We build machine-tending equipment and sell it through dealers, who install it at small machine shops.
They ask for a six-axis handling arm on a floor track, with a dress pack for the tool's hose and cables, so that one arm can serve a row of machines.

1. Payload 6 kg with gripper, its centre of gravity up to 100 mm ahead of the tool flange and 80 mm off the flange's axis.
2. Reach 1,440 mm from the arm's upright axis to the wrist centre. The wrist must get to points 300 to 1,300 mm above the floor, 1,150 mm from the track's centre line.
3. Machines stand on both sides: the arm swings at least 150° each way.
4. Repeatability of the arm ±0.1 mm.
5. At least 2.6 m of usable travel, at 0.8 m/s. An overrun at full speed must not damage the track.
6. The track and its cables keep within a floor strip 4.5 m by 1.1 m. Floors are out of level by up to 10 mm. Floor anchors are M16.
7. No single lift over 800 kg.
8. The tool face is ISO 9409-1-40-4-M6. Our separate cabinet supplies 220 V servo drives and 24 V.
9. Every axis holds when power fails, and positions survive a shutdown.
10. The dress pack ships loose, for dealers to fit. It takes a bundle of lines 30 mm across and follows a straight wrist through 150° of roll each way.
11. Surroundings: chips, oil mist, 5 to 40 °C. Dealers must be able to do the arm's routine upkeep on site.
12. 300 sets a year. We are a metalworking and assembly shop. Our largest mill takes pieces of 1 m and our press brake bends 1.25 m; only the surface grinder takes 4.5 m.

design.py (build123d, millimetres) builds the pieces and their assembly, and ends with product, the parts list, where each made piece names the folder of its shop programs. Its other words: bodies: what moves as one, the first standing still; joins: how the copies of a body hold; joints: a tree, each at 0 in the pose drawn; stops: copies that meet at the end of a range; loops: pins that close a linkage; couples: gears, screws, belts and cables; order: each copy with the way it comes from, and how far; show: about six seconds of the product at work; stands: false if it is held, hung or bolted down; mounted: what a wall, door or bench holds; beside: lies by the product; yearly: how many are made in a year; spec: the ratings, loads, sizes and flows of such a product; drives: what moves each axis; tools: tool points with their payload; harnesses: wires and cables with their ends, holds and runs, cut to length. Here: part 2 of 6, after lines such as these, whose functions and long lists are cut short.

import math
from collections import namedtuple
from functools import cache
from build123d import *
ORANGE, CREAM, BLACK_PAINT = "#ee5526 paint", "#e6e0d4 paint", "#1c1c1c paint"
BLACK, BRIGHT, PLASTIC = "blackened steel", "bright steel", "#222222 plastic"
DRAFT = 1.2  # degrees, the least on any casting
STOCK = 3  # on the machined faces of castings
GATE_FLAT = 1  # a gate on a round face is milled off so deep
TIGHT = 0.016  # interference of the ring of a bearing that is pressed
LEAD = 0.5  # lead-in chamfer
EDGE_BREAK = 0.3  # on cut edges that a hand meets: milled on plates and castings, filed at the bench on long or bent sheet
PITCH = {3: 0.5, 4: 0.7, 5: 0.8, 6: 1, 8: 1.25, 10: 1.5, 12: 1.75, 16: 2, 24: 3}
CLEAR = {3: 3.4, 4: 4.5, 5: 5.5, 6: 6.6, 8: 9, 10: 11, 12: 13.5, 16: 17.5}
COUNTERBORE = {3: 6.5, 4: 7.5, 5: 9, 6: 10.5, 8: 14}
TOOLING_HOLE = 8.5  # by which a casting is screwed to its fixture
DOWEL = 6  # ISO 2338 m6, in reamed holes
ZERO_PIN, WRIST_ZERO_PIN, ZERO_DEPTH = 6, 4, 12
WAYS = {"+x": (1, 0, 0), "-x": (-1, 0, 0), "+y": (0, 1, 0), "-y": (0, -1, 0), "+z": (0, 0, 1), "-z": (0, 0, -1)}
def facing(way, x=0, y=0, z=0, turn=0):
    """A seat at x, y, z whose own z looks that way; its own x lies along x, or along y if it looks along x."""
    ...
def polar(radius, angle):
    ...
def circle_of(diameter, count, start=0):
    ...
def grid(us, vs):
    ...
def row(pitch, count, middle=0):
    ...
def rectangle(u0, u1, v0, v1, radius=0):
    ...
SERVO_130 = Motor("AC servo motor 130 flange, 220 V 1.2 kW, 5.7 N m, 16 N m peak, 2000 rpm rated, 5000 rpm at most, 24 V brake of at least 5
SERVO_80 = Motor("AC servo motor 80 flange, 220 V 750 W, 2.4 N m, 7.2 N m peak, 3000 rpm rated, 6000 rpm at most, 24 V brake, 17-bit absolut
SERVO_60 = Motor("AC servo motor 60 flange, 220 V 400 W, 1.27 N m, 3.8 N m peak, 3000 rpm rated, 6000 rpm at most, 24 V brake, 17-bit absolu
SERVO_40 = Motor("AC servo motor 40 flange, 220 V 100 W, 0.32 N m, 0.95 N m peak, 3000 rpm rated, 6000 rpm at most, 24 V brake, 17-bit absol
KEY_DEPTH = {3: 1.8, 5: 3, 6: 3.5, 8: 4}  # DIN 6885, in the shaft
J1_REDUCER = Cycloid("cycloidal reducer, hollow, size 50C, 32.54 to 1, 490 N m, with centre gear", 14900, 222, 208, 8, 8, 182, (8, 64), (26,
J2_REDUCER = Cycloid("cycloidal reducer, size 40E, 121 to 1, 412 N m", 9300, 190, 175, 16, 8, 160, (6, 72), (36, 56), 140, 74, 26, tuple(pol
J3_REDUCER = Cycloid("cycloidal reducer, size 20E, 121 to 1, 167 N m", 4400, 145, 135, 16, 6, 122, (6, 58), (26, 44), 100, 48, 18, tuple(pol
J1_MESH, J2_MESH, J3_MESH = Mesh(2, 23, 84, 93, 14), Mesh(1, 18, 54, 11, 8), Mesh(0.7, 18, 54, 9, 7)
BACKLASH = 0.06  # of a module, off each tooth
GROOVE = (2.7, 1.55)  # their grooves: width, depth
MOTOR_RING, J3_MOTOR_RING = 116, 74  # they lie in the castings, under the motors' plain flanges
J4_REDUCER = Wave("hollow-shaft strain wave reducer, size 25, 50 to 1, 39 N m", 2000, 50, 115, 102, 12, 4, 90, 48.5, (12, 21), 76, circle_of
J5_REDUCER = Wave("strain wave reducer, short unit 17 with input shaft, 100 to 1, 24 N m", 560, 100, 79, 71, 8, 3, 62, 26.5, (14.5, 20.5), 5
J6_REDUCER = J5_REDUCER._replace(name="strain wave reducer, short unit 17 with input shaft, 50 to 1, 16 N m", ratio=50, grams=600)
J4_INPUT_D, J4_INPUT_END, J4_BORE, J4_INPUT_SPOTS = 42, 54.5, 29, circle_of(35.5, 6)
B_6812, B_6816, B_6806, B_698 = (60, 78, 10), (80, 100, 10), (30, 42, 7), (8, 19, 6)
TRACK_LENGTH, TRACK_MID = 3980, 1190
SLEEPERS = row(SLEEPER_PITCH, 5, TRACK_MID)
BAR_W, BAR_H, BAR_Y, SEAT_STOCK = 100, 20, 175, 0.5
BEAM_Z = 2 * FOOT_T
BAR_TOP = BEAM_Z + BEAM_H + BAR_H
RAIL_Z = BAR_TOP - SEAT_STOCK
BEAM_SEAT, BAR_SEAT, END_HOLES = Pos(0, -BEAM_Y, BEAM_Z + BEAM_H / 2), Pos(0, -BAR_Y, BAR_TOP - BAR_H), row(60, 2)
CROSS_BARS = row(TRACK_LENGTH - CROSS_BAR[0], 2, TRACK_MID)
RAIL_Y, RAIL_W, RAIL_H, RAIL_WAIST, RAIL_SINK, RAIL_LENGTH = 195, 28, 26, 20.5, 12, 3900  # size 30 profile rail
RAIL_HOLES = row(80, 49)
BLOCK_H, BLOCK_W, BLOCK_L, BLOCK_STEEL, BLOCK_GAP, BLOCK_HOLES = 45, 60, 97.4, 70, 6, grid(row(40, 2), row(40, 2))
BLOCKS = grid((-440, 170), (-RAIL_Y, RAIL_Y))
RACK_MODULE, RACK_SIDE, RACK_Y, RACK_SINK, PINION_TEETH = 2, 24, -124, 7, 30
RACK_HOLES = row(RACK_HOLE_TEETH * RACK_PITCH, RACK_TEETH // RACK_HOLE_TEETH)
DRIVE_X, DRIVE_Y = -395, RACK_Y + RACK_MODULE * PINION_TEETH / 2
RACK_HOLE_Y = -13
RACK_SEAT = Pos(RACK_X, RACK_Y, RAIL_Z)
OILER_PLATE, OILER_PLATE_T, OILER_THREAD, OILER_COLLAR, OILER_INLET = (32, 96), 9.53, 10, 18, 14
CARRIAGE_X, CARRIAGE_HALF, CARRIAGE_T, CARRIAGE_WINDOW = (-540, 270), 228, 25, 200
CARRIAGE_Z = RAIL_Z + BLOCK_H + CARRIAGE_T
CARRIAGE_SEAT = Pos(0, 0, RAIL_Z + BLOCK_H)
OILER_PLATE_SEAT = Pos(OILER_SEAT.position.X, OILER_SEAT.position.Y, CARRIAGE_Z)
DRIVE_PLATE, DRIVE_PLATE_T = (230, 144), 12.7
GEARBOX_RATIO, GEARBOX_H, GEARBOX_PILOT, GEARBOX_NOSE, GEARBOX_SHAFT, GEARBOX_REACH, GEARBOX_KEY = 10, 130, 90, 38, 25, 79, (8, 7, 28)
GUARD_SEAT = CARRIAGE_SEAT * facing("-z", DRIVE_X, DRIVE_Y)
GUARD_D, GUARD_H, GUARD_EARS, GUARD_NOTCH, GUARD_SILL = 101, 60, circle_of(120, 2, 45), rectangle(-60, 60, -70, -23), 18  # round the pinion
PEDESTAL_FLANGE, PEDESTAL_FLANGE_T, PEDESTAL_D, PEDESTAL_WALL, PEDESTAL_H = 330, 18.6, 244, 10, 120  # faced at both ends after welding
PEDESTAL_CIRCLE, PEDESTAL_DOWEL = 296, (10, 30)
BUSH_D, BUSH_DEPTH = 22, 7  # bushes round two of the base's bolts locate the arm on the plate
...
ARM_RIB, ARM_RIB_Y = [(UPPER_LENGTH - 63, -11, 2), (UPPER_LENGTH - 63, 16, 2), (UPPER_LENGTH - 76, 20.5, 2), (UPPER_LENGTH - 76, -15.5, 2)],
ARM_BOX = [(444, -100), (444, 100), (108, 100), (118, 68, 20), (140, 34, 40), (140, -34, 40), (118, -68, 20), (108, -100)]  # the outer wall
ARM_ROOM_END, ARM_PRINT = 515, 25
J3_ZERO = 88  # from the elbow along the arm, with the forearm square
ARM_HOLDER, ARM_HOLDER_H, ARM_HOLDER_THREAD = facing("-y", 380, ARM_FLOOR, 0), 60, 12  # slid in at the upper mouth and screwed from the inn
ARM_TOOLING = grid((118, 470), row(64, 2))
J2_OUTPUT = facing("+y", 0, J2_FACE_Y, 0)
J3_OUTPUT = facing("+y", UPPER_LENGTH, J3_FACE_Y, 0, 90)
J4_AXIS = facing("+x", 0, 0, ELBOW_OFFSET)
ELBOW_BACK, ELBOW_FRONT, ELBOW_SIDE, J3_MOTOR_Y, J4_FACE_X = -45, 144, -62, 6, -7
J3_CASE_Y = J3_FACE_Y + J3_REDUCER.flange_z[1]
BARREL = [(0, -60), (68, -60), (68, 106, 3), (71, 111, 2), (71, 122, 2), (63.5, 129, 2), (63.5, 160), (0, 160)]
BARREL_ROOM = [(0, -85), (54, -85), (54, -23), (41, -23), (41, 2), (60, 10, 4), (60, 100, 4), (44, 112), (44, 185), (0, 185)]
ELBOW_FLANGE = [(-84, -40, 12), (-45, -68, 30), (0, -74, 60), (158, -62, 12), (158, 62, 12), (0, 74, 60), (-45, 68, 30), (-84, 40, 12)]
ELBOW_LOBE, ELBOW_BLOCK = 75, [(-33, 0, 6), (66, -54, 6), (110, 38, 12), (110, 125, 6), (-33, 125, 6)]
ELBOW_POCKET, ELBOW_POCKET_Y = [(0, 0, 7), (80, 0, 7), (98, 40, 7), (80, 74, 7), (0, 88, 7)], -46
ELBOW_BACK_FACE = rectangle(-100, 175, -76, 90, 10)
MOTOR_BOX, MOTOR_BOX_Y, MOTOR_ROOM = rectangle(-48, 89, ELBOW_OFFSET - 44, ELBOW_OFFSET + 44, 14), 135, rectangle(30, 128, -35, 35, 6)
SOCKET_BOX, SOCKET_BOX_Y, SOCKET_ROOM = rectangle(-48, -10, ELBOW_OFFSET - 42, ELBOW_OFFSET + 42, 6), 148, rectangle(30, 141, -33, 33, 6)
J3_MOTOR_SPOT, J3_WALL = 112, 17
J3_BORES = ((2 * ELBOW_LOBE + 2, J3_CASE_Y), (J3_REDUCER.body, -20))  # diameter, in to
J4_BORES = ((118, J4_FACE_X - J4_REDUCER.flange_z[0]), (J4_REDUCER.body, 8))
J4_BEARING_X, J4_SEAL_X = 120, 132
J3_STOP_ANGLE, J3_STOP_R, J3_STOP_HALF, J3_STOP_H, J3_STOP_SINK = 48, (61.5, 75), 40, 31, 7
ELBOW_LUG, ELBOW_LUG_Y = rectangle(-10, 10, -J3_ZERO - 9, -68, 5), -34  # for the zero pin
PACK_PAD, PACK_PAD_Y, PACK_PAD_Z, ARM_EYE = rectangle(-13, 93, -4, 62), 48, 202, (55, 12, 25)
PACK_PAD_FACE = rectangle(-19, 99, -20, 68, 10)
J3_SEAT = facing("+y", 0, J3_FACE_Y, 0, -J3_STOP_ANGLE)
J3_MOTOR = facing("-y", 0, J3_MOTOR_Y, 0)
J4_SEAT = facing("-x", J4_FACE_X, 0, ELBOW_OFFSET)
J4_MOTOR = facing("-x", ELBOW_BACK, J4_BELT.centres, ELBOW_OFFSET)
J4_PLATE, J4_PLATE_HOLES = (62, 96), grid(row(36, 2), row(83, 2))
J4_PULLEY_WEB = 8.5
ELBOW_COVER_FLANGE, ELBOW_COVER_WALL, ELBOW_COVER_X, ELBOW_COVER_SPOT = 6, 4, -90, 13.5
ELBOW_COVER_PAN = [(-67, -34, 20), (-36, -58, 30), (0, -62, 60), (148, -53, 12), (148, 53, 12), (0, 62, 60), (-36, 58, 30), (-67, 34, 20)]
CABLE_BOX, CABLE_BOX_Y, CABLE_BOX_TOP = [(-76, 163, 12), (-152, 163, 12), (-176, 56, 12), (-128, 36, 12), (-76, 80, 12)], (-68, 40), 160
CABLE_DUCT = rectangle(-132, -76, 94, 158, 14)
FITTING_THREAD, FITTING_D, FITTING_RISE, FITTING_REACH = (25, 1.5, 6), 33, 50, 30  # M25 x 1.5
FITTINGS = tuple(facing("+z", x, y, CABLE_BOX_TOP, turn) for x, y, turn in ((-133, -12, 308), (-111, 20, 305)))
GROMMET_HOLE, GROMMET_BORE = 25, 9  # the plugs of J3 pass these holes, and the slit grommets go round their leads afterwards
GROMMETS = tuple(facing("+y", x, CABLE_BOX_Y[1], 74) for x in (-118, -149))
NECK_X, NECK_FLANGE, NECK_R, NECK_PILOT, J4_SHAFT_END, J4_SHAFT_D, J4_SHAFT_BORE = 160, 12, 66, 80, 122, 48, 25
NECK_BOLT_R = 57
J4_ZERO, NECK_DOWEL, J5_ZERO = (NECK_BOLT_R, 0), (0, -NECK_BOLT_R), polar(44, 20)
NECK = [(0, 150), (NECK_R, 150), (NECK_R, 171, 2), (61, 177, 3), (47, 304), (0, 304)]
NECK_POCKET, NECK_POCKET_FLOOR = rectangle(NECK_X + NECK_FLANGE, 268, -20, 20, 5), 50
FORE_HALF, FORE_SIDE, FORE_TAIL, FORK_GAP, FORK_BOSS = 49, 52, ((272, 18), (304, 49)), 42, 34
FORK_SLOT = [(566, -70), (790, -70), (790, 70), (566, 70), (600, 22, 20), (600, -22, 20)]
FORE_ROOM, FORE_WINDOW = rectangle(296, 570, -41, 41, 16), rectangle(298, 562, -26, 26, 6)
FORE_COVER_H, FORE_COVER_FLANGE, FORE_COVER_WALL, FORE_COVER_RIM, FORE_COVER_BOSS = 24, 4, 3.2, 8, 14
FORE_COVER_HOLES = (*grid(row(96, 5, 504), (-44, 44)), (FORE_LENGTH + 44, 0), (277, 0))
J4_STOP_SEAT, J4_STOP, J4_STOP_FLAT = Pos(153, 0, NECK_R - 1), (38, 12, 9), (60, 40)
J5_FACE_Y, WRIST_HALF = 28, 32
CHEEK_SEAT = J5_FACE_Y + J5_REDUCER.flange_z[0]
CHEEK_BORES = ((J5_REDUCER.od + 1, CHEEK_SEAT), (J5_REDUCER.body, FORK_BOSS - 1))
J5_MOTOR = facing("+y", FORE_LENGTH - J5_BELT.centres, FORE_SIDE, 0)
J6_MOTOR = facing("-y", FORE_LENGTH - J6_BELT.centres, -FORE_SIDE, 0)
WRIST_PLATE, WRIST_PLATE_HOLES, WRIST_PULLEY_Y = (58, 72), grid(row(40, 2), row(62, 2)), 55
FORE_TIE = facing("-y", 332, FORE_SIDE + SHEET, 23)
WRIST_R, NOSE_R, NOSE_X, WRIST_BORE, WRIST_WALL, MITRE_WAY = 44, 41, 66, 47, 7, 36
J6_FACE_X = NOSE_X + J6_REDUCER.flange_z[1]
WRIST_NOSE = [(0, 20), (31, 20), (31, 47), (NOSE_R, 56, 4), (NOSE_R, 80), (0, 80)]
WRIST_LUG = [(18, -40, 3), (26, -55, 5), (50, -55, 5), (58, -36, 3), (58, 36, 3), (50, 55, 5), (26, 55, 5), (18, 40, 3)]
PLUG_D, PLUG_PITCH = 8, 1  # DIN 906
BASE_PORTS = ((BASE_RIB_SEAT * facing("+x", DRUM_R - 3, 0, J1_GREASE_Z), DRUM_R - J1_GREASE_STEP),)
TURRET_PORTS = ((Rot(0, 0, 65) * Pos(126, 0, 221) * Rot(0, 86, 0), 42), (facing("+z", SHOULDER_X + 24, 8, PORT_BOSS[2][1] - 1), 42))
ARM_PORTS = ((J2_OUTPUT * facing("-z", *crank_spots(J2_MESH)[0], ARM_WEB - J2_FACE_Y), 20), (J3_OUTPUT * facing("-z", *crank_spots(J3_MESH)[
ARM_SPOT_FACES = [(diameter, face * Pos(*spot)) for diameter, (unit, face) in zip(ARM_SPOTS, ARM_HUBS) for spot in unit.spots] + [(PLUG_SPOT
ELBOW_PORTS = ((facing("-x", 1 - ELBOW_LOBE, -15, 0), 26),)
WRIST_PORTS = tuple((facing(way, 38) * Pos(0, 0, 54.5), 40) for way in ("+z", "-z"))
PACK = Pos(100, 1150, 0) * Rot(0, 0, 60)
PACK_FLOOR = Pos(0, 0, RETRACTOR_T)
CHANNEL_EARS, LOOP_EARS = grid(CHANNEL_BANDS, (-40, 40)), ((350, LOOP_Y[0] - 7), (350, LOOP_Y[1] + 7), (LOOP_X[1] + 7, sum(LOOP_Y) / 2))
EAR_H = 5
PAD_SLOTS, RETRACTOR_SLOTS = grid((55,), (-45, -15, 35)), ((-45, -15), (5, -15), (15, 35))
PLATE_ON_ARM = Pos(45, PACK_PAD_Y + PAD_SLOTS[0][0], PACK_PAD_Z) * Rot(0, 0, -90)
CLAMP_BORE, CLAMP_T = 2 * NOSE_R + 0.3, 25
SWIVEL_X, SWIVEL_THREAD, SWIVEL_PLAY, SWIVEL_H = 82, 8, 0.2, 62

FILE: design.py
# ---------------------------------------------------------------- screws, ISO 4762
# The black and painted ones are of class 12.9; all but the earth screws are set with medium threadlocker
# Body and link that carry them, the seat under their heads, places on it, size, length, and what they pass before the thread
Bolts = namedtuple("Bolts", "body link seat spots d length grip finish", defaults=(BLACK,))
FLIP = Rot(180, 0, 0)
HALF_TURN = Rot(0, 0, 180)
MID = Pos(TRACK_MID, 0, 0)


def case_spots(unit):
    return circle_of(unit.circle, unit.count, 180 / unit.count)


def motor_spots(motor):
    return circle_of(motor.circle, 4, 45)


def motor_bolts(body, link, seat, motor, length):
    return Bolts(body, link, seat * Pos(0, 0, -motor.flange) * FLIP, motor_spots(motor), motor.screw, length, motor.flange)


def plate_bolts(body, link, seat, spots, d, length, thickness, finish=BLACK):
    return Bolts(body, link, seat * Pos(0, 0, thickness), spots, d, length, thickness, finish)


J3_STOP_SEAT = J3_SEAT * Pos(0, 0, J3_REDUCER.flange_z[0]) * FLIP
GEARBOX = facing("-z", DRIVE_X, DRIVE_Y, CARRIAGE_Z + DRIVE_PLATE_T)
J7_MOTOR = GEARBOX * Pos(0, 0, -GEARBOX_H) * Rot(0, 0, 90)
PUMP_SEAT = STAND_SEAT * facing("+y", 0, STAND_BEND + STAND_T, 170)
MANIFOLD_SEAT = STAND_SEAT * facing("-y", 0, STAND_BEND, 130)
CLAMP_SEAT = Pos(690, -110, 0)
SWIVEL_SEAT = CLAMP_SEAT * Pos(SWIVEL_X, 0, CLAMP_T)
WASHER_16 = (17, 50, 3)  # ISO 7093
# ISO 7092, 300 HV, under the reducers' output screws. Their threads are blind, and liquid gasket rings each hole on the output face
HARD_WASHER = {10: (10.5, 18, 1.6), 12: (13, 20, 2)}
GEAR_WASHER = (9, 32, THICK_SHEET)
SCREWS = {
    "Rail screw": plate_bolts("bed", BED, MID * Pos(0, 0, RAIL_Z), grid(RAIL_HOLES, (-RAIL_Y, RAIL_Y)), 8, 25, RAIL_H - RAIL_SINK),
    "Rack screw": plate_bolts("bed", BED, RACK_SEAT, grid(RACK_HOLES, (RACK_HOLE_Y,)), 6, 25, RACK_SIDE - RACK_SINK),
    "Pan screw": plate_bolts("bed", BED, Pos(0, 0, BEAM_Z), grid(SLEEPERS, (-80, 80)), 5, 10, SHEET),
    "Right end screw": plate_bolts("bed", MID, facing("+x", TRACK_LENGTH / 2, 0, BAR_TOP - BAR_H / 2), grid([y + u for y in (-BAR_Y, 0, BAR_Y) for u in END_HOLES], (0,)), 8, 30, END_PLATE_T),
    "Switch screw": plate_bolts("bed", BED, Pos(0, STRIKER_Y, BAR_TOP), tuple((x + u, v) for x in CROSS_BARS for u, v in SWITCH_HOLES), 5, 30, SWITCH_FOOT_H),
    "Bed earth screw": plate_bolts("bed", MID, BED_EARTH, ((0, 0),), 6, 8, LUG_T, BRIGHT),
    "Near cover screw": plate_bolts("bed", MID, facing("-y", 0, -BED_HALF, COVER_SCREW_Z), grid([x + u for x in COVERS for u in COVER_HOLES], (0,)), 5, 8, SHEET),
    "Tray screw": plate_bolts("bed", BED, TRAY_SEAT, tuple((side * u, v) for side in (1, -1) for u, v in TRAY_SCREWS), 4, 10, SHEET),
    "Fixed end screw": plate_bolts("bed", BED, facing("-z", CHAIN_FIXED_X - CHAIN_END_SCREW, CHAIN_Y, TRAY_Z + SHEET), grid((0,), CHAIN_END_HOLES), 6, 10, SHEET),
    "Block screw": plate_bolts("carriage", BED, CARRIAGE_SEAT, tuple((x + u, y + v) for x, y in BLOCKS for u, v in BLOCK_HOLES), 8, 20, 11.5),
    "Drive plate screw": plate_bolts("carriage", BED, Pos(DRIVE_X, DRIVE_Y, CARRIAGE_Z), grid(row(190, 2), row(90, 2)), 10, 35, DRIVE_PLATE_T),
    "Gearbox screw": plate_bolts("carriage", BED, GEARBOX * FLIP, grid(row(146, 2), row(90, 2)), 8, 25, 14),
    "Pinion screw": plate_bolts("pinion", BED, GEARBOX * Pos(0, 0, GEARBOX_REACH), ((0, 0),), 8, 20, 1 + THICK_SHEET),
    "Guard screw": plate_bolts("carriage", BED, GUARD_SEAT, GUARD_EARS, 5, 12, EAR_H),
    "Oiler screw": plate_bolts("carriage", BED, OILER_PLATE_SEAT, grid(row(16, 2), row(72, 2)), 5, 20, OILER_PLATE_T),
    "Inspection screw": plate_bolts("carriage", BED, INSPECTION_SEAT, grid(row(54, 2), row(122, 2)), 5, 10, SHEET, BRIGHT),
    "Carriage earth screw": plate_bolts("carriage", BED, CARRIAGE_EARTH, ((0, 0),), 6, 12, LUG_T, BRIGHT),
    "J7 motor screw": motor_bolts("carriage", BED, J7_MOTOR, SERVO_130, 25),
    "Pedestal screw": plate_bolts("carriage", BED, Pos(0, 0, CARRIAGE_Z), circle_of(PEDESTAL_CIRCLE, 8), 12, 35, PEDESTAL_FLANGE_T),
    "Striker screw": plate_bolts("carriage", BED, Pos(0, STRIKER_Y, CARRIAGE_Z), grid((*row(22, 2, CARRIAGE_X[0] + 25), *row(22, 2, CARRIAGE_X[1] - 25)), (0,)), 8, 40, STRIKER[1] - STRIKER_STEP),
    "Tow screw": plate_bolts("carriage", BED, Pos(TOW_X, TOW_Y, CARRIAGE_Z), grid(row(64, 2), row(60, 2)), 8, 100, TOW_Z - CARRIAGE_Z),
    "Moving end screw": plate_bolts("carriage", BED, facing("-z", CHAIN_X - CHAIN_END_SCREW, CHAIN_Y, TOW_Z), grid((0,), CHAIN_END_HOLES), 6, 16, TOW_T),
    "Stand screw": plate_bolts("carriage", BED, STAND_SEAT, grid(row(80, 2, 50), (-22,)), 6, 16, STAND_T),
    "Pump screw": plate_bolts("carriage", BED, PUMP_SEAT * FLIP, grid(row(150, 2), (0,)), 6, 16, STAND_T, BRIGHT),
    "Manifold screw": plate_bolts("carriage", BED, MANIFOLD_SEAT, grid(row(130, 2), (0,)), 5, 20, MANIFOLD[2]),
    "Deck tie screw": plate_bolts("carriage", BASE, DECK_TIE, TIE_HOLES, 4, 8, SHEET),
    "Base bolt": plate_bolts("carriage", BASE, Location(), grid(row(FOOT_SQUARE, 2), row(FOOT_SQUARE, 2)), 16, 55, FOOT_SEAT + WASHER_16[2]),
    "J1 output screw": plate_bolts("carriage", BASE, J1_SEAT * FLIP, J1_REDUCER.spots, 10, 35, J1_FACE - DECK_UNDER + HARD_WASHER[10][2]),
    "Tube screw": plate_bolts("carriage", BASE, facing("-z", z=DECK_UNDER), circle_of(70, 4, 45), 4, 10, 4),
    "Base tie screw": plate_bolts("carriage", BASE, BASE_TIE, TIE_HOLES, 4, 8, SHEET),
    "Base earth screw": plate_bolts("carriage", BASE, BASE_EARTH, ((0, 0),), 4, 6, LUG_T, BRIGHT),
    "Closing screw": plate_bolts("carriage", BASE, facing("-z", z=CLOSING_Z), circle_of(256, 6, 30), 4, 8, SHEET),
    "Panel screw": plate_bolts("carriage", BASE, PANEL_SEAT, grid(row(85, 3), row(124, 2)), 5, 12, PANEL_T),
    "Inlet screw": plate_bolts("carriage", BASE, PANEL_SEAT * Pos(0, 0, PANEL_T), tuple((x + u, y + v) for (x, y), holes in zip(INLETS, INLET_HOLES) for u, v in holes), 4, 8, 4, BRIGHT),
    "Standoff screw": plate_bolts("carriage", BASE, BOARD_SEAT * Pos(0, 0, -BOARD_STANDOFF) * FLIP, BOARD_HOLES, 3, 8, PANEL_T),
    "Board screw": plate_bolts("carriage", BASE, BOARD_SEAT, BOARD_HOLES, 3, 6, BOARD_T, BRIGHT),
    "Hatch screw": plate_bolts("carriage", BASE, HATCH_SEAT * FLIP, grid(row(78, 2), row(74, 2)), 4, 8, SHEET),
    "Cell post screw": plate_bolts("carriage", BASE, HATCH_SEAT * FLIP, grid(row(45, 2), (0,)), 3, 8, SHEET),
    "Cell clamp screw": plate_bolts("carriage", BASE, HATCH_SEAT * Pos(0, 0, CELL_STANDOFF), grid(row(45, 2), (0,)), 3, 8, CELL_CLAMP_T),
    "J1 case screw": plate_bolts("turret", TURRET, facing("-z", z=TURRET_UNDER), case_spots(J1_REDUCER), 8, 35, 22),
    "J1 motor screw": motor_bolts("turret", TURRET, J1_MOTOR, SERVO_130, 25),
    "J1 gear screw": plate_bolts("J1 rotor", TURRET, J1_MOTOR * Pos(0, 0, SERVO_130.reach), ((0, 0),), 8, 20, 1 + THICK_SHEET),
    "J1 stop screw": plate_bolts("turret", TURRET, J1_STOP_SEAT, grid((0,), row(32, 2)), 6, 20, J1_STOP[2]),
    "J2 case screw": plate_bolts("turret", TURRET, facing("-y", SHOULDER_X, J2_CASE_Y, SHOULDER_Z), case_spots(J2_REDUCER), 8, 35, 20),
    "J2 motor screw": motor_bolts("turret", TURRET, J2_MOTOR, SERVO_130, 25),
    "J2 gear screw": Bolts("J2 rotor", TURRET, J2_SEAT * Pos(0, 0, J2_MESH.start - 2) * FLIP, ((0, 0),), 8, 100, 84),
    "Bracket screw": plate_bolts("turret", TURRET, BRACKET_SEAT, grid((-95, -50, -5), (-64,)), 6, 12, THICK_SHEET),
    "Turret holder screw": plate_bolts("turret", TURRET, TURRET_HOLDER, HOLDER_HOLES, 5, 50, HOLDER_GRIP),
    "Hood front screw": plate_bolts("turret", TURRET, facing("-y", y=LEDGE_Y), (HOOD_EAR,), 5, 16, 6),
    "Hood rear screw": plate_bolts("turret", TURRET, facing("-y", y=BRACKET_TABS[1][0][1] - 2 * THICK_SHEET), ((-146, 290),), 5, 10, 3.92),
    "J2 output screw": plate_bolts("upper arm", UPPER, J2_OUTPUT * FLIP, J2_REDUCER.spots, 12, 35, J2_FACE_Y - ARM_WEB + HARD_WASHER[12][2], ORANGE),
    "J3 output screw": plate_bolts("upper arm", UPPER, J3_OUTPUT * FLIP, J3_REDUCER.spots, 10, 45, J3_FACE_Y - ARM_TOP_WEB + HARD_WASHER[10][2], ORANGE),
    "Arm holder screw": plate_bolts("upper arm", UPPER, ARM_HOLDER * FLIP, HOLDER_HOLES, 5, 20, ARM_FRONT[2][1] - ARM_FLOOR),
    "J3 case screw": Bolts("elbow", ELBOW, J3_STOP_SEAT, case_spots(J3_REDUCER)[2:-2], 6, 30, 18, ORANGE),
    "J3 stop screw": Bolts("elbow", ELBOW, J3_STOP_SEAT * Pos(0, 0, J3_STOP_H - J3_STOP_SINK), case_spots(J3_REDUCER)[:2] + case_spots(J3_REDUCER)[-2:], 6, 55, 18 + J3_STOP_H - J3_STOP_SINK, ORANGE),
    "J3 motor screw": motor_bolts("elbow", ELBOW, J3_MOTOR, SERVO_80, 16),
    "J3 gear screw": Bolts("J3 rotor", ELBOW, J3_SEAT * Pos(0, 0, J3_MESH.start - 2) * FLIP, ((0, 0),), 5, 60, 49),
    "J4 case screw": plate_bolts("elbow", ELBOW, J4_SEAT * Pos(0, 0, J4_REDUCER.flange_z[0]), case_spots(J4_REDUCER), 4, 20, 9),
    "J4 pulley screw": plate_bolts("J4 input", ELBOW, J4_SEAT * Pos(0, 0, J4_INPUT_END), J4_INPUT_SPOTS, 3, 12, J4_PULLEY_WEB),
    "J4 motor screw": plate_bolts("elbow", ELBOW, J4_MOTOR, motor_spots(SERVO_60), 4, 10, THICK_SHEET),
    "J4 plate screw": plate_bolts("elbow", ELBOW, J4_MOTOR, J4_PLATE_HOLES, 4, 10, THICK_SHEET),

    "Elbow cover screw": plate_bolts("elbow", ELBOW, facing("-x", ELBOW_BACK, 0, ELBOW_OFFSET), ((-76, -30), (-76, 30), (72, -63), (72, 63), (152, -54), (152, 54)), 4, 14, ELBOW_COVER_FLANGE),
    "J4 output screw": plate_bolts("forearm", FORE, facing("+x", J4_FACE_X), J4_REDUCER.spots, 4, 12, 7),
    "Neck disc screw": plate_bolts("forearm", FORE, facing("+x", J4_SHAFT_END), circle_of(37, 8), 5, 20, 10),
    "Neck screw": plate_bolts("forearm", FORE, facing("+x", NECK_X), tuple(polar(NECK_BOLT_R, a) for m in range(0, 360, 90) for a in row(18, 2, m)), 6, 25, NECK_FLANGE, ORANGE),
    "J4 stop screw": plate_bolts("forearm", FORE, J4_STOP_SEAT, grid((0, 13), (0,)), 5, 16, J4_STOP[2]),
    "Forearm tie screw": plate_bolts("forearm", FORE, FORE_TIE * Pos(0, 0, SHEET) * Rot(0, 180, 0), TIE_HOLES, 4, 10, SHEET),
    "J5 case screw": plate_bolts("forearm", FORE, facing("+y", FORE_LENGTH, CHEEK_SEAT), case_spots(J5_REDUCER), 3, 12, 6),
    "Bearing cap screw": plate_bolts("forearm", FORE, facing("-y", FORE_LENGTH, -CHEEK_SEAT), case_spots(J5_REDUCER), 3, 12, 6),
    "J5 motor screw": plate_bolts("forearm", FORE, J5_MOTOR, motor_spots(SERVO_40), 4, 8, THICK_SHEET),
    "J5 plate screw": plate_bolts("forearm", FORE, J5_MOTOR, WRIST_PLATE_HOLES, 4, 10, THICK_SHEET),
    "J6 motor screw": plate_bolts("forearm", FORE, J6_MOTOR, motor_spots(SERVO_40), 4, 8, THICK_SHEET),
    "J6 plate screw": plate_bolts("forearm", FORE, J6_MOTOR, WRIST_PLATE_HOLES, 4, 10, THICK_SHEET),
    "J5 cover screw": plate_bolts("forearm", FORE, facing("+y", y=FORE_SIDE), FORE_COVER_HOLES, 3, 20, FORE_COVER_BOSS),
    "J6 cover screw": plate_bolts("forearm", FORE, facing("-y", y=-FORE_SIDE), FORE_COVER_HOLES, 3, 20, FORE_COVER_BOSS),
    "J5 output screw": plate_bolts("wrist", WRIST, facing("-y", y=J5_FACE_Y), J5_REDUCER.spots, 3, 12, WRIST_WALL),
    "Trunnion screw": plate_bolts("wrist", WRIST, facing("-y", y=-WRIST_HALF), circle_of(54, 6, 30), 3, 10, 4),
    "J6 case screw": plate_bolts("wrist", WRIST, facing("+x", NOSE_X), case_spots(J6_REDUCER), 3, 20, 14),
    "Flange screw": plate_bolts("flange", WRIST, facing("+x", J6_FACE_X), J6_REDUCER.spots, 3, 14, 9.5),
    "Retractor screw": plate_bolts("bed", PACK, PACK_FLOOR, CHANNEL_EARS + LOOP_EARS, 3, 8, EAR_H),
    "Clamp screw": Bolts("bed", PACK, CLAMP_SEAT * facing("-y", -68, -14, CLAMP_T / 2), ((0, 0),), 6, 25, 17.5),
}
SCREWS["Left end screw"] = SCREWS["Right end screw"]._replace(link=MID * HALF_TURN)
SCREWS["Far cover screw"] = SCREWS["Near cover screw"]._replace(link=MID * HALF_TURN)
BUSH_SPOTS = SCREWS["Base bolt"].spots[::3]


# ================================================================ features that many pieces share
def outline(corners):
    """A sketch through corners (u, v), rounded where a third number gives a radius."""
    with BuildSketch() as sketch:
        Polygon(*[c[:2] for c in corners], align=None)
        for u, v, *radius in corners:
            if any(radius):
                fillet(sketch.vertices().sort_by_distance((u, v, 0))[0], radius[0])
    return sketch.sketch


def discs(diameter, spots=((0, 0),)):
    with BuildSketch() as sketch:
        with Locations(*spots):
            Circle(diameter / 2)
    return sketch.sketch


def inset(shape, by):
    with BuildSketch() as sketch:
        add(shape)
        offset(amount=-by)
    return sketch.sketch


def prism(shape, z0, z1, seat=BED, mode=Mode.ADD):
    """Extrudes a sketch on a seat from z0 to z1, in the piece that is being built."""
    extrude(seat * Pos(0, 0, z0) * shape, amount=z1 - z0, dir=Plane(seat).z_dir, mode=mode)


def cut(shape, z0, z1, seat=BED):
    prism(shape, z0, z1, seat, Mode.SUBTRACT)


def drafted(shape, seat, above, below=0, edge=0, draft=DRAFT):
    """A cast body that narrows both ways from its parting on the seat, with its far edges rounded."""
    halves = []
    for height in filter(None, (above, -below)):
        with BuildPart() as half:
            extrude(shape, amount=abs(height), taper=draft)
            if 0 < edge < abs(height):
                fillet(half.faces().sort_by(Axis.Z)[-1].edges(), edge)
        halves.append(half.part if height > 0 else half.part.mirror(Plane.XY))
    with BuildPart() as whole:
        add([seat * half for half in halves])
    return whole.part


def blend_in(casting, body, radius, above=-100):
    """Adds a body to the casting, with a blend where the two meet."""
    add(body)
    fillet(casting.edges(Select.NEW).filter_by(lambda edge: edge.center().Z > above), radius)


def flats_at(part, way, level):
    """The flat faces that look that way and lie at that coordinate."""
    k = "xyz".index(way[1])
    return [face for face in part.faces().filter_by(GeomType.PLANE) if face.normal_at().dot(Vector(WAYS[way])) > 0.9999 and abs(tuple(face.center())[k] - level) < 0.01]


def break_edges(piece, *faces):
    """Breaks the rims of those faces, each given by its way and level."""
    for way, level in faces:
        chamfer([edge for face in flats_at(piece, way, level) for edge in face.outer_wire().edges()], EDGE_BREAK)


def deburr(sheet, thickness=SHEET):
    """Breaks both edges of a sheet's cut outline, round its bends too."""
    rims = [face for face in sheet.faces() if face.area < thickness * face.outer_wire().length / 2 and face.geom_type == GeomType.PLANE]
    chamfer([edge for face in rims for edge in face.edges() if edge.length > 1.01 * thickness], EDGE_BREAK)


def chamfered(profile):
    """The corners (r, z) of a turned profile, where a third number breaks the corner by so much."""
    points = []
    for before, (r, z, *size), after in zip(profile[-1:] + profile, profile, profile[1:] + profile[:1]):
        for other in (before, after) if size else ():
            share = size[0] / math.dist(other[:2], (r, z))
            points.append((r + (other[0] - r) * share, z + (other[1] - z) * share))
        points += [] if size else [(r, z)]
    return points


def spun(profile, seat=BED, mode=Mode.ADD):
    """Revolves corners (r, z, radius) about the seat's z, in the piece that is being built."""
    revolve(seat * (Plane.XZ * outline(profile)), Axis(seat.position, Plane(seat).z_dir), mode=mode)


def turned(profile, seat=BED, mode=Mode.ADD):
    spun(chamfered(profile), seat, mode)


def blind_hole(diameter, depth, mouth):
    """It ends in the drill's point."""
    spun([(0, -depth - 0.3 * diameter), (diameter / 2, -depth), (diameter / 2, 0), (0, 0)], mouth, Mode.SUBTRACT)


def bore(diameter, depth, mouth):
    """A seat for a spigot or a bearing, with a lead-in at its mouth."""
    radius = diameter / 2
    spun([(0, -depth), (radius, -depth), (radius, -LEAD), (radius + LEAD, 0), (radius + LEAD, 1), (0, 1)], mouth, Mode.SUBTRACT)


def seat_in(name, place):
    """The seat under the heads of those screws, as the piece at that place in their link sees it."""
    return place.inverse() * SCREWS[name].seat


def drill(name, place=BED, sink=0):
    """Clearance holes for those screws, with counterbores if their heads are sunk."""
    bolts, seat = SCREWS[name], seat_in(name, place)
    cut(discs(CLEAR[bolts.d], bolts.spots), -bolts.grip, 0, seat)
    if sink:
        cut(discs(COUNTERBORE[bolts.d], bolts.spots), 0, sink, seat)


def tap(name, place=BED, through=0):
    """Tapped holes for those screws: three pitches past the tip, or through a wall of that thickness."""
    bolts = SCREWS[name]
    depth = through or math.ceil(bolts.length - bolts.grip + 3 * PITCH[bolts.d])
    cut(discs(bolts.d, bolts.spots), -bolts.grip - depth, -bolts.grip, seat_in(name, place))


def grease_ports(ports):
    for seat, depth in ports:
        cut(discs(PLUG_D), -13, 4, seat)
        cut(discs(PLUG_D - PLUG_PITCH), -depth, 0, seat)


def flange_up(start, end, height, thickness, radius=0):
    """Folds the sheet's edge from start to end upward, with an inside radius of one thickness if none is given; the sheet lies to its left."""
    along, inner = Vector(*end) - Vector(*start), radius or thickness
    seat, outer = Plane(start, x_dir=Vector(0, 0, 1).cross(along), z_dir=along).location, inner + thickness
    with BuildSketch() as section:
        with Locations((0, outer)):
            Circle(outer)
            Circle(inner, mode=Mode.SUBTRACT)
            Rectangle(outer, outer, align=Align.MAX, mode=Mode.INTERSECT)
        add(outline(rectangle(-outer, -inner, outer, height)))
    prism(section.sketch, 0, along.length, seat)


def panel(width, height, radius=0, spots=((0, 0),)):
    with BuildSketch() as sketch:
        with Locations(*spots):
            RectangleRounded(width, height, radius) if radius else Rectangle(width, height)
    return sketch.sketch


def slots(width, travel, spots, turn=0):
    with BuildSketch() as sketch:
        with Locations(*spots):
            SlotCenterToCenter(travel, width, rotation=turn)
    return sketch.sketch


def hexagon(flats):
    with BuildSketch() as sketch:
        RegularPolygon(flats / 2, 6, major_radius=False)
    return sketch.sketch


def tooth_gaps(module, teeth):
    """The gaps between involute teeth of 20 degrees; a tooth stands on +x."""
    pitch, pressure = module * teeth / 2, math.radians(20)
    base, past, root = pitch * math.cos(pressure), pitch + 1.1 * module, pitch - 1.25 * module
    foot = max(base, root)

    def flank(radius, side):
        roll = math.acos(base / max(radius, base))
        half = (math.pi / 2 + BACKLASH) / teeth - math.tan(pressure) + pressure + math.tan(roll) - roll
        return polar(radius, side * math.degrees(half))

    with BuildSketch() as gap:
        with BuildLine():
            for side in (-1, 1):
                ThreePointArc(*[flank(radius, side) for radius in (foot, (foot + past) / 2, past)])
                if foot > root:
                    Line(flank(root, side), flank(foot, side))
            for radius in (root, past):
                ThreePointArc(flank(radius, -1), (radius, 0), flank(radius, 1))
        make_face()
    with BuildSketch() as sketch:
        with PolarLocations(0, teeth, start_angle=180 / teeth):
            add(gap.sketch)
    return sketch.sketch


def gear(module, teeth):
    with BuildSketch() as sketch:
        Circle(module * (teeth + 2) / 2)
        add(tooth_gaps(module, teeth), mode=Mode.SUBTRACT)
    return sketch.sketch


def keyway(shaft, key):
    """DIN 6885 keyway in a hub: its width, and how far it reaches from the axis."""
    return key[0], shaft / 2 - KEY_DEPTH[key[0]] + key[1] + 0.3


# ================================================================ the arm's castings: skin and core, then what is machined
@cache
def base_skin():
    bottom = Pos(0, 0, -STOCK)
    with BuildPart() as foot:
        add(drafted(outline(FOOT_PLAN), bottom, 80))
        prism(outline(FOOT_SIDE), -60, 60, SIDE, Mode.INTERSECT)
        add(drafted(outline(FOOT_WELL), facing("-z", z=70), 70 - FOOT_SEAT - 2, edge=3, draft=3), mode=Mode.SUBTRACT)
    with BuildPart() as skin:
        add(drafted(discs(2 * DRUM_R), bottom, DRUM_TOP + STOCK, edge=2))
        blend_in(skin, drafted(outline(BOX_PLAN), bottom, BOX_TOP + STOCK, edge=5), 8, above=0)
        add(drafted(outline(BASE_LUG), Pos(0, 0, BOX_TOP - 1), BASE_LUG_H + 1, edge=1.5))
        with PolarLocations(0, 4, start_angle=45):
            add(foot.part)
    return skin.part


@cache
def base_core():
    with BuildPart() as core:
        prism(outline(rectangle(-92, 86, 9, BOX_TOP - 7, 8)), BOX_BACK + 12, -106, facing("+x"))
        cut(discs(2 * DRUM_R - 4), 100, DRUM_TOP)
        cut(discs(2 * DRUM_R - 4), 0, 22)
        spun(BASE_ROOM)
        cut(outline(BASE_RIB), DECK_UNDER + 1, J1_GREASE_Z, BASE_RIB_SEAT)
        cut(discs(18, [J1_ZERO]), DRUM_TOP - 20, DRUM_TOP)
        prism(panel(*PANEL_WINDOW, 8), -14, 35, PANEL_SEAT)
        prism(panel(*HATCH_WINDOW, 8), -20, 12, HATCH_SEAT)
    return core.part


def make_base():
    with BuildPart() as base:
        add(base_skin())
        add(base_core(), mode=Mode.SUBTRACT)
        split(bisect_by=Plane.XY)
        split(bisect_by=Plane.YZ.offset(BOX_BACK))
        cut(outline(HATCH_FACE), HATCH_SILL, DRUM_TOP)
        cut(discs(TOOLING_HOLE, BASE_TOOLING), DECK_UNDER, J1_FACE)
        cut(discs(CLOSING_D), 0, CLOSING_Z)
        cut(discs(DECK_BOSS + 4), DECK_UNDER - 5, DECK_UNDER)
        bore(J1_REDUCER.output, RECESS, Pos(0, 0, J1_FACE + RECESS))
        cut(discs(TUBE_D), DECK_UNDER, J1_FACE)
        cut(discs(TUBE_D + 2 * GROOVE[0]), DECK_UNDER, DECK_UNDER + GROOVE[1])
        cut(discs(FOOT_SPOT, SCREWS["Base bolt"].spots), FOOT_SEAT, FOOT_SEAT + 10)
        for spot in BUSH_SPOTS:
            bore(BUSH_D, BUSH_DEPTH, facing("-z", *spot))
        cut(discs(J1_GREASE_D), J1_FACE - J1_GREASE_DEPTH, J1_FACE)
        cut(discs(J1_GREASE_WELL, [(J1_GREASE_R, 0)]), J1_GREASE_Z, J1_FACE, BASE_RIB_SEAT)
        cut(discs(J1_GREASE_WAY), J1_GREASE_R - J1_GREASE_WELL, J1_GREASE_STEP, BASE_RIB_SEAT * facing("+x", z=J1_GREASE_Z))
        grease_ports(BASE_PORTS)
        blind_hole(ZERO_PIN, ZERO_DEPTH, Pos(*J1_ZERO, DRUM_TOP))
        for name in ("Base bolt", "J1 output screw"):
            drill(name)
        for name in ("Tube screw", "Base tie screw", "Base earth screw", "Closing screw"):
            tap(name)
        tap("Panel screw", through=13)
        tap("Hatch screw", through=11)
    return base.part


@cache
def turret_skin():
    with BuildPart() as deck:
        prism(outline(TURRET_DECK), 190, 270)
        add(drafted(outline(rectangle(-200, 60, 196, TURRET_TOP + 6)), SIDE, 120, 190), mode=Mode.INTERSECT)
    with BuildPart() as hub:
        spun(TURRET_ROUND, HALF_TURN)
        add(drafted(outline(rectangle(-200, 200, TURRET_UNDER - 5, 300)), SIDE, 180, 180), mode=Mode.INTERSECT)
    with BuildPart() as skin:
        add(hub.part)
        blend_in(skin, drafted(outline(CHEEK_LEG), SIDE, -J2_CASE_Y - 3, J2_MOTOR_Y - 3, edge=4), 5)
        add(drafted(discs(2 * CHEEK_R, [(SHOULDER_X, SHOULDER_Z)]), SIDE, STOCK - J2_CASE_Y, J2_MOTOR_Y + STOCK, edge=4))
        add(drafted(outline(LEDGE), facing("-y", y=LEDGE_ROOT_Y), STOCK - LEDGE_Y + LEDGE_ROOT_Y))
        add(drafted(outline(ZERO_LUG), SIDE, -J2_CASE_Y - 1, 4, edge=1.5))
        add(drafted(outline(PORT_BOSS), SIDE, 6, 24, edge=1.5))
        add(deck.part)
    return skin.part


@cache
def turret_cores():
    """The gear chamber of J1, the grease room of J2, and the pocket in the cheek."""
    with BuildPart() as waist:
        spun([(0, 125), (J1_REDUCER.body / 2 - STOCK, 125), (J1_REDUCER.body / 2 - STOCK, J1_BORES[0][1] - STOCK), (23, J1_BORES[0][1] - STOCK), (23, 280), (0, 280)])
    with BuildPart() as shoulder:
        wide, narrow, wall = J2_REDUCER.body / 2 - 4, SERVO_130.pilot / 2 - STOCK, J2_MOTOR_Y - J2_WALL
        spun([(0, -75), (wide, -75), (wide, wall - 8, 5), (narrow, wall), (narrow, 65), (0, 65)], facing("+y", SHOULDER_X, 0, SHOULDER_Z))
    return waist.part, shoulder.part, drafted(outline(CHEEK_POCKET), facing("-y", y=J2_MOTOR_Y - 4), 62, 40, edge=6, draft=2)


def make_turret():
    shoulder = facing("+y", SHOULDER_X, 0, SHOULDER_Z)
    with BuildPart() as turret:
        add(turret_skin())
        add(turret_cores(), mode=Mode.SUBTRACT)
        spun([(0, 140), (180, 140), (180, DISC_UNDER), (TURRET_BOSS / 2, DISC_UNDER), (TURRET_BOSS / 2, TURRET_UNDER), (0, TURRET_UNDER)], mode=Mode.SUBTRACT)
        cut(inset(outline(TURRET_DECK), -6), TURRET_TOP, TURRET_TOP + 10)
        cut(inset(outline(LEDGE), -2), -LEDGE_Y, 5 - LEDGE_Y, SIDE)
        cut(discs(2 * CHEEK_R + 4), J2_CASE_Y - 5, J2_CASE_Y, shoulder)
        cut(discs(2 * CHEEK_R + 4), J2_MOTOR_Y, J2_MOTOR_Y + 5, shoulder)
        for diameter, top in J1_BORES:
            bore(diameter, top - TURRET_UNDER, facing("-z", z=TURRET_UNDER))
        for diameter, depth in J1_MOTOR_BORES:
            bore(diameter, depth, J1_MOTOR * FLIP)
        bore(J2_REDUCER.body, J2_BORE_DEPTH, facing("-y", SHOULDER_X, J2_CASE_Y, SHOULDER_Z))
        bore(SERVO_130.pilot, J2_WALL + 3, J2_MOTOR * FLIP)
        for seat in (J1_MOTOR, J2_MOTOR):
            o_ring_groove(MOTOR_RING, seat * FLIP)
        for name in ("J1 case screw", "J1 motor screw", "J1 stop screw", "J2 case screw", "J2 motor screw", "Bracket screw", "Hood front screw"):
            tap(name)
        cut(discs(TOOLING_HOLE, TURRET_TOOLING), DISC_UNDER, TURRET_TOP)
        cut(outline(J1_STOP_SLOT), 0, J1_STOP_SINK, J1_STOP_SEAT)
        cut(discs(ZERO_PIN, [J1_ZERO]), DISC_UNDER, TURRET_TOP)
        blind_hole(ZERO_PIN, ZERO_DEPTH + 1, facing("-y", SHOULDER_X, J2_CASE_Y, SHOULDER_Z) * Pos(*J2_ZERO))
        grease_ports(TURRET_PORTS)
        break_edges(turret, ("-z", DISC_UNDER), ("+z", TURRET_TOP), ("-y", LEDGE_Y))
        for face in (facing("-y", SHOULDER_X, J2_CASE_Y, SHOULDER_Z), J2_MOTOR * FLIP):
            spun([(CHEEK_FACE_R, 0), (CHEEK_FACE_R + 0.8, -0.8), (CHEEK_FACE_R + 0.8, 0)], face, Mode.SUBTRACT)
    return turret.part


@cache
def hood_skin():
    front, rear = SCREWS["Hood front screw"], SCREWS["Hood rear screw"]
    with BuildPart() as skin:
        for y, corners in HOOD_TIERS:
            add(drafted(outline(corners), facing("-y", y=HOOD_RIM), HOOD_RIM - y, edge=4))
        add(drafted(slots(22, 20, [(HOOD_EAR[0] - 10, HOOD_EAR[1])]), facing("-y", y=HOOD_RIM), HOOD_RIM - LEDGE_Y + front.grip + HOOD_SPOT_STOCK))
        add(drafted(discs(HOOD_BOSS, rear.spots), rear.seat, HOOD_SPOT_STOCK, draft=30))
    return skin.part


@cache
def hood_core():
    """The room for the harness, open below, toward the turret and round the conduits."""
    with BuildPart() as core:
        for y, corners in HOOD_TIERS:
            add(drafted(inset(outline(corners), HOOD_WALL), facing("-y", y=HOOD_RIM + 1), HOOD_RIM + 1 - y - SCREWS["Hood rear screw"].grip))
        prism(outline([(-100, 190), (150, 190), (122, 250), (-90, 250)]), 0, -HOOD_TIERS[0][0] - HOOD_WALL - 1, SIDE)
        prism(outline(rectangle(34, 180, 190, 350)), 0, -LEDGE_Y, SIDE)
        prism(outline(rectangle(-180, 40, 190, 264)), 0, -SCREWS["Hood rear screw"].grip - HOOD_TIERS[1][0], SIDE)
        prism(outline(HOOD_NOTCH), 0, -HOOD_TIERS[0][0] - HOOD_WALL - 1, SIDE)
        spun([(0, 190), (DISC_R + 3, 190), (DISC_R + 3, 208), (133, 216), (133, 254), (0, 254)])
        prism(outline(rectangle(-200, 190, 180, 470)), -HOOD_RIM - 1, 200, SIDE, Mode.INTERSECT)
    return core.part


def make_turret_hood():
    with BuildPart() as hood:
        add(hood_skin())
        add(hood_core(), mode=Mode.SUBTRACT)
        for name in ("Hood front screw", "Hood rear screw"):
            drill(name)
            cut(discs(HOOD_SPOT, SCREWS[name].spots), 0, HOOD_SPOT_STOCK, SCREWS[name].seat)
    return hood.part


def arm_outline(wall=0):
    """The upper arm from the side: two hubs, and flanks that run from the larger into the shank."""
    hub, half = ARM_HUB_R - wall, ARM_HALF - wall
    u, v = polar(hub, 90 - ARM_FLANK)
    waist = u + (v - half) / math.tan(math.radians(ARM_FLANK))
    with BuildSketch() as sketch:
        with BuildLine():
            for side in (-1, 1):
                FilletPolyline((u, side * v), (waist, side * half), (UPPER_LENGTH, side * half), radius=300)
            ThreePointArc((u, v), (-hub, 0), (u, -v))
            ThreePointArc((UPPER_LENGTH, half), (UPPER_LENGTH + half, 0), (UPPER_LENGTH, -half))
        make_face()
    return sketch.sketch


@cache
def upper_arm_skin():
    parting = facing("-y", y=ARM_PARTING)
    with BuildPart() as skin:
        add(drafted(arm_outline(), parting, 80, 40))
        prism(outline(ARM_FRONT), -110, 110, mode=Mode.INTERSECT)
        fillet(skin.edges(Select.NEW), 4)
        for corners in ARM_LUGS:
            add(drafted(outline(corners), parting, ARM_PARTING - ARM_LUG_Y[0], ARM_LUG_Y[1] - ARM_PARTING, edge=3))
        add(drafted(discs(J3_REDUCER.output + 12, [(UPPER_LENGTH, 0)]), parting, 0, J3_FACE_Y + RECESS + STOCK - ARM_PARTING))
        add(drafted(outline(ARM_RIB), parting, 0, ARM_RIB_Y - ARM_PARTING, edge=1))
    return skin.part


@cache
def upper_arm_core():
    """The room in the box, with a print at each mouth."""
    with BuildPart() as core:
        add(drafted(arm_outline(ARM_WALL), facing("-y", y=ARM_FLOOR - 5), ARM_FLOOR - 5 - ARM_OUTER + ARM_PRINT, 5, edge=4))
        add(drafted(outline(rectangle(-110, ARM_ROOM_END, -110, 110)), facing("-y", y=ARM_PARTING), 120), mode=Mode.INTERSECT)
        add(drafted(outline(ARM_BOX), facing("+y", y=ARM_ROOF - 40), 40), mode=Mode.SUBTRACT)
        add(drafted(discs(ARM_BOSS), facing("-y", y=ARM_PARTING), ARM_PARTING - ARM_WEB + 2), mode=Mode.SUBTRACT)
    return core.part


def make_upper_arm():
    with BuildPart() as arm:
        add(upper_arm_skin())
        add(upper_arm_core(), mode=Mode.SUBTRACT)
        split(bisect_by=Plane.YZ.offset(GATE_FLAT - ARM_HUB_R))
        for diameter, seat in ARM_SPOT_FACES:
            cut(discs(diameter), 0, 2 * STOCK, seat)
        cut(discs(2 * ARM_HUB_R + 6), 0, 5, facing("+y", 0, ARM_SKIRT))
        cut(discs(J2_REDUCER.body + 4), RECESS, 25, J2_OUTPUT)
        cut(discs(J3_REDUCER.output + 16), RECESS, 10, J3_OUTPUT)
        bore(J2_REDUCER.output, RECESS, J2_OUTPUT * Pos(0, 0, RECESS))
        bore(J3_REDUCER.output, RECESS, J3_OUTPUT * Pos(0, 0, RECESS))
        for (x0, z0, _), (x1, _, _), *_ in ARM_LUGS[:2]:  # tapped M8; the upper one takes a hose holder
            cut(discs(8), -16, 2, facing("-z", (x0 + x1) / 2, sum(ARM_LUG_Y) / 2, z0))
        cut(discs(TOOLING_HOLE, ARM_TOOLING), 0, -ARM_OUTER, SIDE)
        cut(discs(ZERO_PIN, ((J2_ZERO[1], -J2_ZERO[0]), (UPPER_LENGTH - J3_ZERO, 0))), 0, -ARM_OUTER, SIDE)
        drill("J2 output screw")
        drill("J3 output screw")
        drill("Arm holder screw")
        grease_ports(ARM_PORTS)
    return arm.part


def between_walls(x0, x1):
    """Keeps of the body being built what lies between two walls across x, drafted from the parting at y = 0."""
    add(drafted(outline(rectangle(x0, x1, -150, 300)), SIDE, 170, 170), mode=Mode.INTERSECT)


@cache
def elbow_skin():
    with BuildPart() as flange:
        prism(outline(ELBOW_FLANGE), -60, -20, J4_AXIS)
        between_walls(ELBOW_BACK - 6, ELBOW_BACK + 19)
    with BuildPart() as skin:
        spun(BARREL, J4_AXIS * Rot(0, 0, 90))
        blend_in(skin, drafted(outline(MOTOR_BOX), SIDE, 0, MOTOR_BOX_Y, edge=8), 8)
        blend_in(skin, drafted(outline(ELBOW_BLOCK), SIDE, -ELBOW_SIDE, J3_MOTOR_Y - 1, edge=3), 2.5)
        add(drafted(outline(SOCKET_BOX), SIDE, 0, SOCKET_BOX_Y, edge=2))
        between_walls(ELBOW_BACK, ELBOW_FRONT + 4)
        add(flange.part)
        add(drafted(discs(2 * ELBOW_LOBE), SIDE, STOCK - J3_CASE_Y, J3_MOTOR_Y + 2, edge=2))
        add(drafted(outline(rectangle(116, ELBOW_FRONT - 1, ELBOW_OFFSET - 76, ELBOW_OFFSET - 55, 3)), SIDE, 4, 4))  # J4 stop
        add(drafted(outline(ELBOW_LUG), SIDE, -ELBOW_LUG_Y, 4, edge=2))
        (x0, y0, _), _, (x1, y1, _), _ = PACK_PAD
        add(drafted(outline(rectangle(x0, x1, ELBOW_OFFSET + 30, PACK_PAD_Z + STOCK, 4)), SIDE, -y0, y1, edge=2))
    return skin.part

@cache
def elbow_cores():
    """The barrel with the J4 motor's room, and the grease room of J3."""
    with BuildPart() as barrel:
        spun(BARREL_ROOM, J4_AXIS)
        prism(outline(MOTOR_ROOM), -85, 79.5, J4_AXIS)
        prism(outline(SOCKET_ROOM), -85, -19, J4_AXIS)
        spun(rectangle(41, 60, -23, 2), J4_AXIS, Mode.SUBTRACT)
    with BuildPart() as lobe:
        seat, narrow, floor = J3_CASE_Y - STOCK, SERVO_80.pilot / 2 - STOCK, J3_MOTOR_Y - J3_WALL
        spun([(0, -95), (ELBOW_LOBE - 3, -95), (ELBOW_LOBE - 3, seat), (56, seat), (56, floor, 4), (narrow, floor), (narrow, 30), (0, 30)], facing("+y"))
    return barrel.part, lobe.part


def make_elbow_housing():
    with BuildPart() as housing:
        add(elbow_skin())
        add(elbow_cores(), mode=Mode.SUBTRACT)
        split(bisect_by=Plane(facing("-x", ELBOW_FRONT)))
        cut(outline(ELBOW_BACK_FACE), -70, ELBOW_BACK, J4_AXIS)
        cut(outline(ELBOW_POCKET), -ELBOW_POCKET_Y, 90, SIDE)
        cut(discs(J3_BORES[0][0]), -J3_CASE_Y, 90, SIDE)
        bore(J3_REDUCER.body, J3_BORES[1][1] - J3_CASE_Y, facing("-y", y=J3_CASE_Y))
        cut(discs(J3_MOTOR_SPOT), -5, 0, J3_MOTOR)
        bore(SERVO_80.pilot, J3_WALL + 2, J3_MOTOR * FLIP)
        o_ring_groove(J3_MOTOR_RING, J3_MOTOR * FLIP)
        cut(discs(J4_BORES[0][0]), ELBOW_BACK, J4_BORES[0][1], J4_AXIS)
        bore(J4_REDUCER.body, J4_BORES[1][1] - J4_BORES[0][1], facing("-x", J4_BORES[0][1], 0, ELBOW_OFFSET))
        bore(B_6816[1] - TIGHT, ELBOW_FRONT - J4_BEARING_X, J4_AXIS * Pos(0, 0, ELBOW_FRONT))
        for name in ("J3 case screw", "J3 stop screw", "J3 motor screw", "J4 case screw", "J4 plate screw", "Elbow cover screw"):
            tap(name)
        grease_ports(ELBOW_PORTS)
        cut(outline(PACK_PAD_FACE), PACK_PAD_Z, PACK_PAD_Z + 5)
        cut(discs(8, PAD_SLOTS), -18, 0, PLATE_ON_ARM)
        cut(discs(ARM_EYE[1], [(ARM_EYE[0], PACK_PAD_Y)]), PACK_PAD_Z - ARM_EYE[2], PACK_PAD_Z)
        blind_hole(ZERO_PIN, ZERO_DEPTH, facing("-y", 0, ELBOW_LUG_Y, -J3_ZERO))
        blind_hole(ZERO_PIN, ZERO_DEPTH, J4_AXIS * Pos(*J4_ZERO, ELBOW_FRONT))
    return housing.part


def elbow_cover_body(wall=0):
    """The pan over the J4 belt, with the cable box and its duct behind; with a wall, the room in them."""
    with BuildPart() as body:
        prism(inset(outline(ELBOW_COVER_PAN), wall) if wall else outline(ELBOW_COVER_PAN), -100, 0, J4_AXIS)
        between_walls(ELBOW_COVER_X + wall, ELBOW_BACK + (30 if wall else 0))
        for corners, near, far in ((CABLE_BOX, -CABLE_BOX_Y[0], CABLE_BOX_Y[1]), (CABLE_DUCT, wall, 146)):
            add(drafted(inset(outline(corners), wall) if wall else outline(corners), SIDE, near - wall, far - wall, edge=8 - wall))
    return body.part


@cache
def elbow_cover_skin():
    with BuildPart() as skin:
        prism(outline(ELBOW_FLANGE), -70, -30, J4_AXIS)
        between_walls(ELBOW_BACK - ELBOW_COVER_FLANGE - 3.5, ELBOW_BACK + 5)
        add(elbow_cover_body())
    return skin.part


@cache
def elbow_cover_core():
    with BuildPart() as core:
        add(elbow_cover_body(ELBOW_COVER_WALL))
        cut(outline(rectangle(-170, ELBOW_COVER_X - 4, -80, CABLE_BOX_Y[1])), CABLE_BOX_TOP - FITTING_THREAD[2] - 1, 200)  # pad under the fittings
    return core.part


def make_elbow_cover():
    with BuildPart() as cover:
        add(elbow_cover_skin())
        add(elbow_cover_core(), mode=Mode.SUBTRACT)
        split(bisect_by=Plane(facing("-x", ELBOW_BACK)))
        drill("Elbow cover screw", sink=5)
        cut(discs(ELBOW_COVER_SPOT, SCREWS["Elbow cover screw"].spots[:2]), 0, 5, SCREWS["Elbow cover screw"].seat)
        for seat in FITTINGS:
            cut(discs(FITTING_D + 5), 0, 5, seat)
            cut(discs(FITTING_THREAD[0]), -FITTING_THREAD[2] - 2, 0, seat)
        for seat in GROMMETS:
            cut(discs(GROMMET_HOLE), -ELBOW_COVER_WALL - 1, 1, seat)
    return cover.part


def forearm_outline(by=0):
    (tail, narrow), (corner, half) = FORE_TAIL
    with BuildSketch() as sketch:
        with BuildLine():
            FilletPolyline((FORE_LENGTH, half), (corner, half), (tail, narrow), (tail, -narrow), (corner, -half), (FORE_LENGTH, -half), radius=30)
            ThreePointArc((FORE_LENGTH, half), (FORE_LENGTH + half, 0), (FORE_LENGTH, -half))
        make_face()
    return inset(sketch.sketch, by) if by else sketch.sketch


@cache
def forearm_skin():
    with BuildPart() as skin:
        spun(NECK, facing("+x"))
        between_walls(NECK_X - 4, 400)
        add(drafted(forearm_outline(), SIDE, FORE_SIDE + STOCK, FORE_SIDE + STOCK))
    return skin.part


@cache
def forearm_cores():
    """The motors' room with its windows and the neck's bore, and the fork's gap."""
    with BuildPart() as room:
        prism(outline(FORE_ROOM), -FORK_GAP, FORK_GAP, SIDE)
        fillet(room.faces().filter_by(Axis.Y).edges(), 4)
        prism(outline(FORE_WINDOW), -75, 75, SIDE)
        spun([(0, 125), (36, 125), (36, 176), (44, 186, 4), (42, 270), (33, 310), (0, 310)], facing("+x"))
    with BuildPart() as gap:
        prism(outline(FORK_SLOT), -FORK_GAP, FORK_GAP, SIDE)
        for way in ("+y", "-y"):
            spun([(0, FORK_BOSS), (43, FORK_BOSS, 2), (46, FORK_GAP + 1), (0, FORK_GAP + 1)], facing(way, FORE_LENGTH), Mode.SUBTRACT)
    return room.part, gap.part


def make_forearm():
    with BuildPart() as forearm:
        add(forearm_skin())
        add(forearm_cores(), mode=Mode.SUBTRACT)
        split(bisect_by=Plane.YZ.offset(NECK_X))
        bore(NECK_PILOT, RECESS + 1, facing("-x", NECK_X))
        for way in ("+y", "-y"):
            cut(outline(rectangle(250, 760, -60, 60)), FORE_SIDE, 60, facing(way))
            cut(discs(CHEEK_BORES[0][0]), CHEEK_SEAT, 60, facing(way, FORE_LENGTH))
            bore(J5_REDUCER.body, CHEEK_SEAT - CHEEK_BORES[1][1], facing(way, FORE_LENGTH) * Pos(0, 0, CHEEK_SEAT))
        for way in ("+y", "-y", "+z", "-z"):
            cut(outline(NECK_POCKET), NECK_POCKET_FLOOR, 70, facing(way))
        cut(panel(*J4_STOP_FLAT), 0, 5, J4_STOP_SEAT)
        drill("Neck screw")
        for name in ("J5 cover screw", "J6 cover screw", "J5 plate screw", "J6 plate screw", "Forearm tie screw"):
            tap(name, through=FORE_SIDE - FORK_GAP)
        for name in ("J5 case screw", "Bearing cap screw"):
            tap(name, through=CHEEK_SEAT - FORK_BOSS)
        tap("J4 stop screw")
        cut(discs(DOWEL, (J4_ZERO, NECK_DOWEL)), NECK_X, NECK_X + NECK_FLANGE, facing("+x"))
        cut(discs(WRIST_ZERO_PIN, [J5_ZERO]), 0, FORE_SIDE, facing("+y", FORE_LENGTH))
        break_edges(forearm, ("+y", FORE_SIDE), ("-y", -FORE_SIDE), ("-x", NECK_X))
    return forearm.part


@cache
def forearm_cover_skin():
    with BuildPart() as skin:
        add(drafted(forearm_outline(1), Pos(0, 0, -2), FORE_COVER_FLANGE + 2))
        add(drafted(forearm_outline(FORE_COVER_RIM), BED, FORE_COVER_H, edge=6, draft=4))
        boss = drafted(slots(7, 8, [(-4, 0)]), BED, FORE_COVER_BOSS)
        add([Pos(u, v) * Rot(0, 0, math.copysign(90, v) if v else 180 * (u < FORE_LENGTH)) * boss for u, v in FORE_COVER_HOLES])
    return skin.part


def forearm_cover_core():
    return drafted(forearm_outline(FORE_COVER_RIM + FORE_COVER_WALL), Pos(0, 0, -2), FORE_COVER_H - FORE_COVER_WALL + 2, 16, edge=3, draft=4)


def make_forearm_cover():
    with BuildPart() as cover:
        add(forearm_cover_skin())
        add(forearm_cover_core(), mode=Mode.SUBTRACT)
        split(bisect_by=Plane.XY)
        cut(discs(CLEAR[3], FORE_COVER_HOLES), 0, FORE_COVER_BOSS)
    return cover.part


@cache
def wrist_skin():
    with BuildSketch() as side:
        SlotCenterToCenter(12, 2 * WRIST_R)
    with BuildPart() as skin:
        spun(WRIST_NOSE, facing("+x"))
        between_walls(0, NOSE_X + STOCK)
        add(drafted(side.sketch, SIDE * Pos(6, 0), WRIST_HALF, WRIST_HALF, edge=4))
        add(drafted(discs(66), SIDE, WRIST_HALF + 2, WRIST_HALF + 2))
        add(drafted(outline(WRIST_LUG), SIDE, 12, 12, edge=2))
    return skin.part


def make_wrist_housing():
    with BuildPart() as housing:
        add(wrist_skin())
        for way in ("+y", "-y"):
            cut(discs(70), WRIST_HALF, 40, facing(way))
        bore(WRIST_BORE, WRIST_HALF + J5_FACE_Y - WRIST_WALL, facing("-y", y=-WRIST_HALF))
        bore(J5_REDUCER.output, WRIST_HALF - J5_FACE_Y, facing("+y", y=WRIST_HALF))
        split(bisect_by=Plane(facing("-x", NOSE_X)))
        bore(J6_REDUCER.body, 7, facing("+x", NOSE_X))
        cut(discs(MITRE_WAY), 12, NOSE_X, facing("+x"))
        drill("J5 output screw")
        tap("Trunnion screw")
        tap("J6 case screw")
        grease_ports(WRIST_PORTS)
        blind_hole(WRIST_ZERO_PIN, 2 * WRIST_ZERO_PIN, facing("+y") * Pos(*J5_ZERO, WRIST_HALF))
    return housing.part
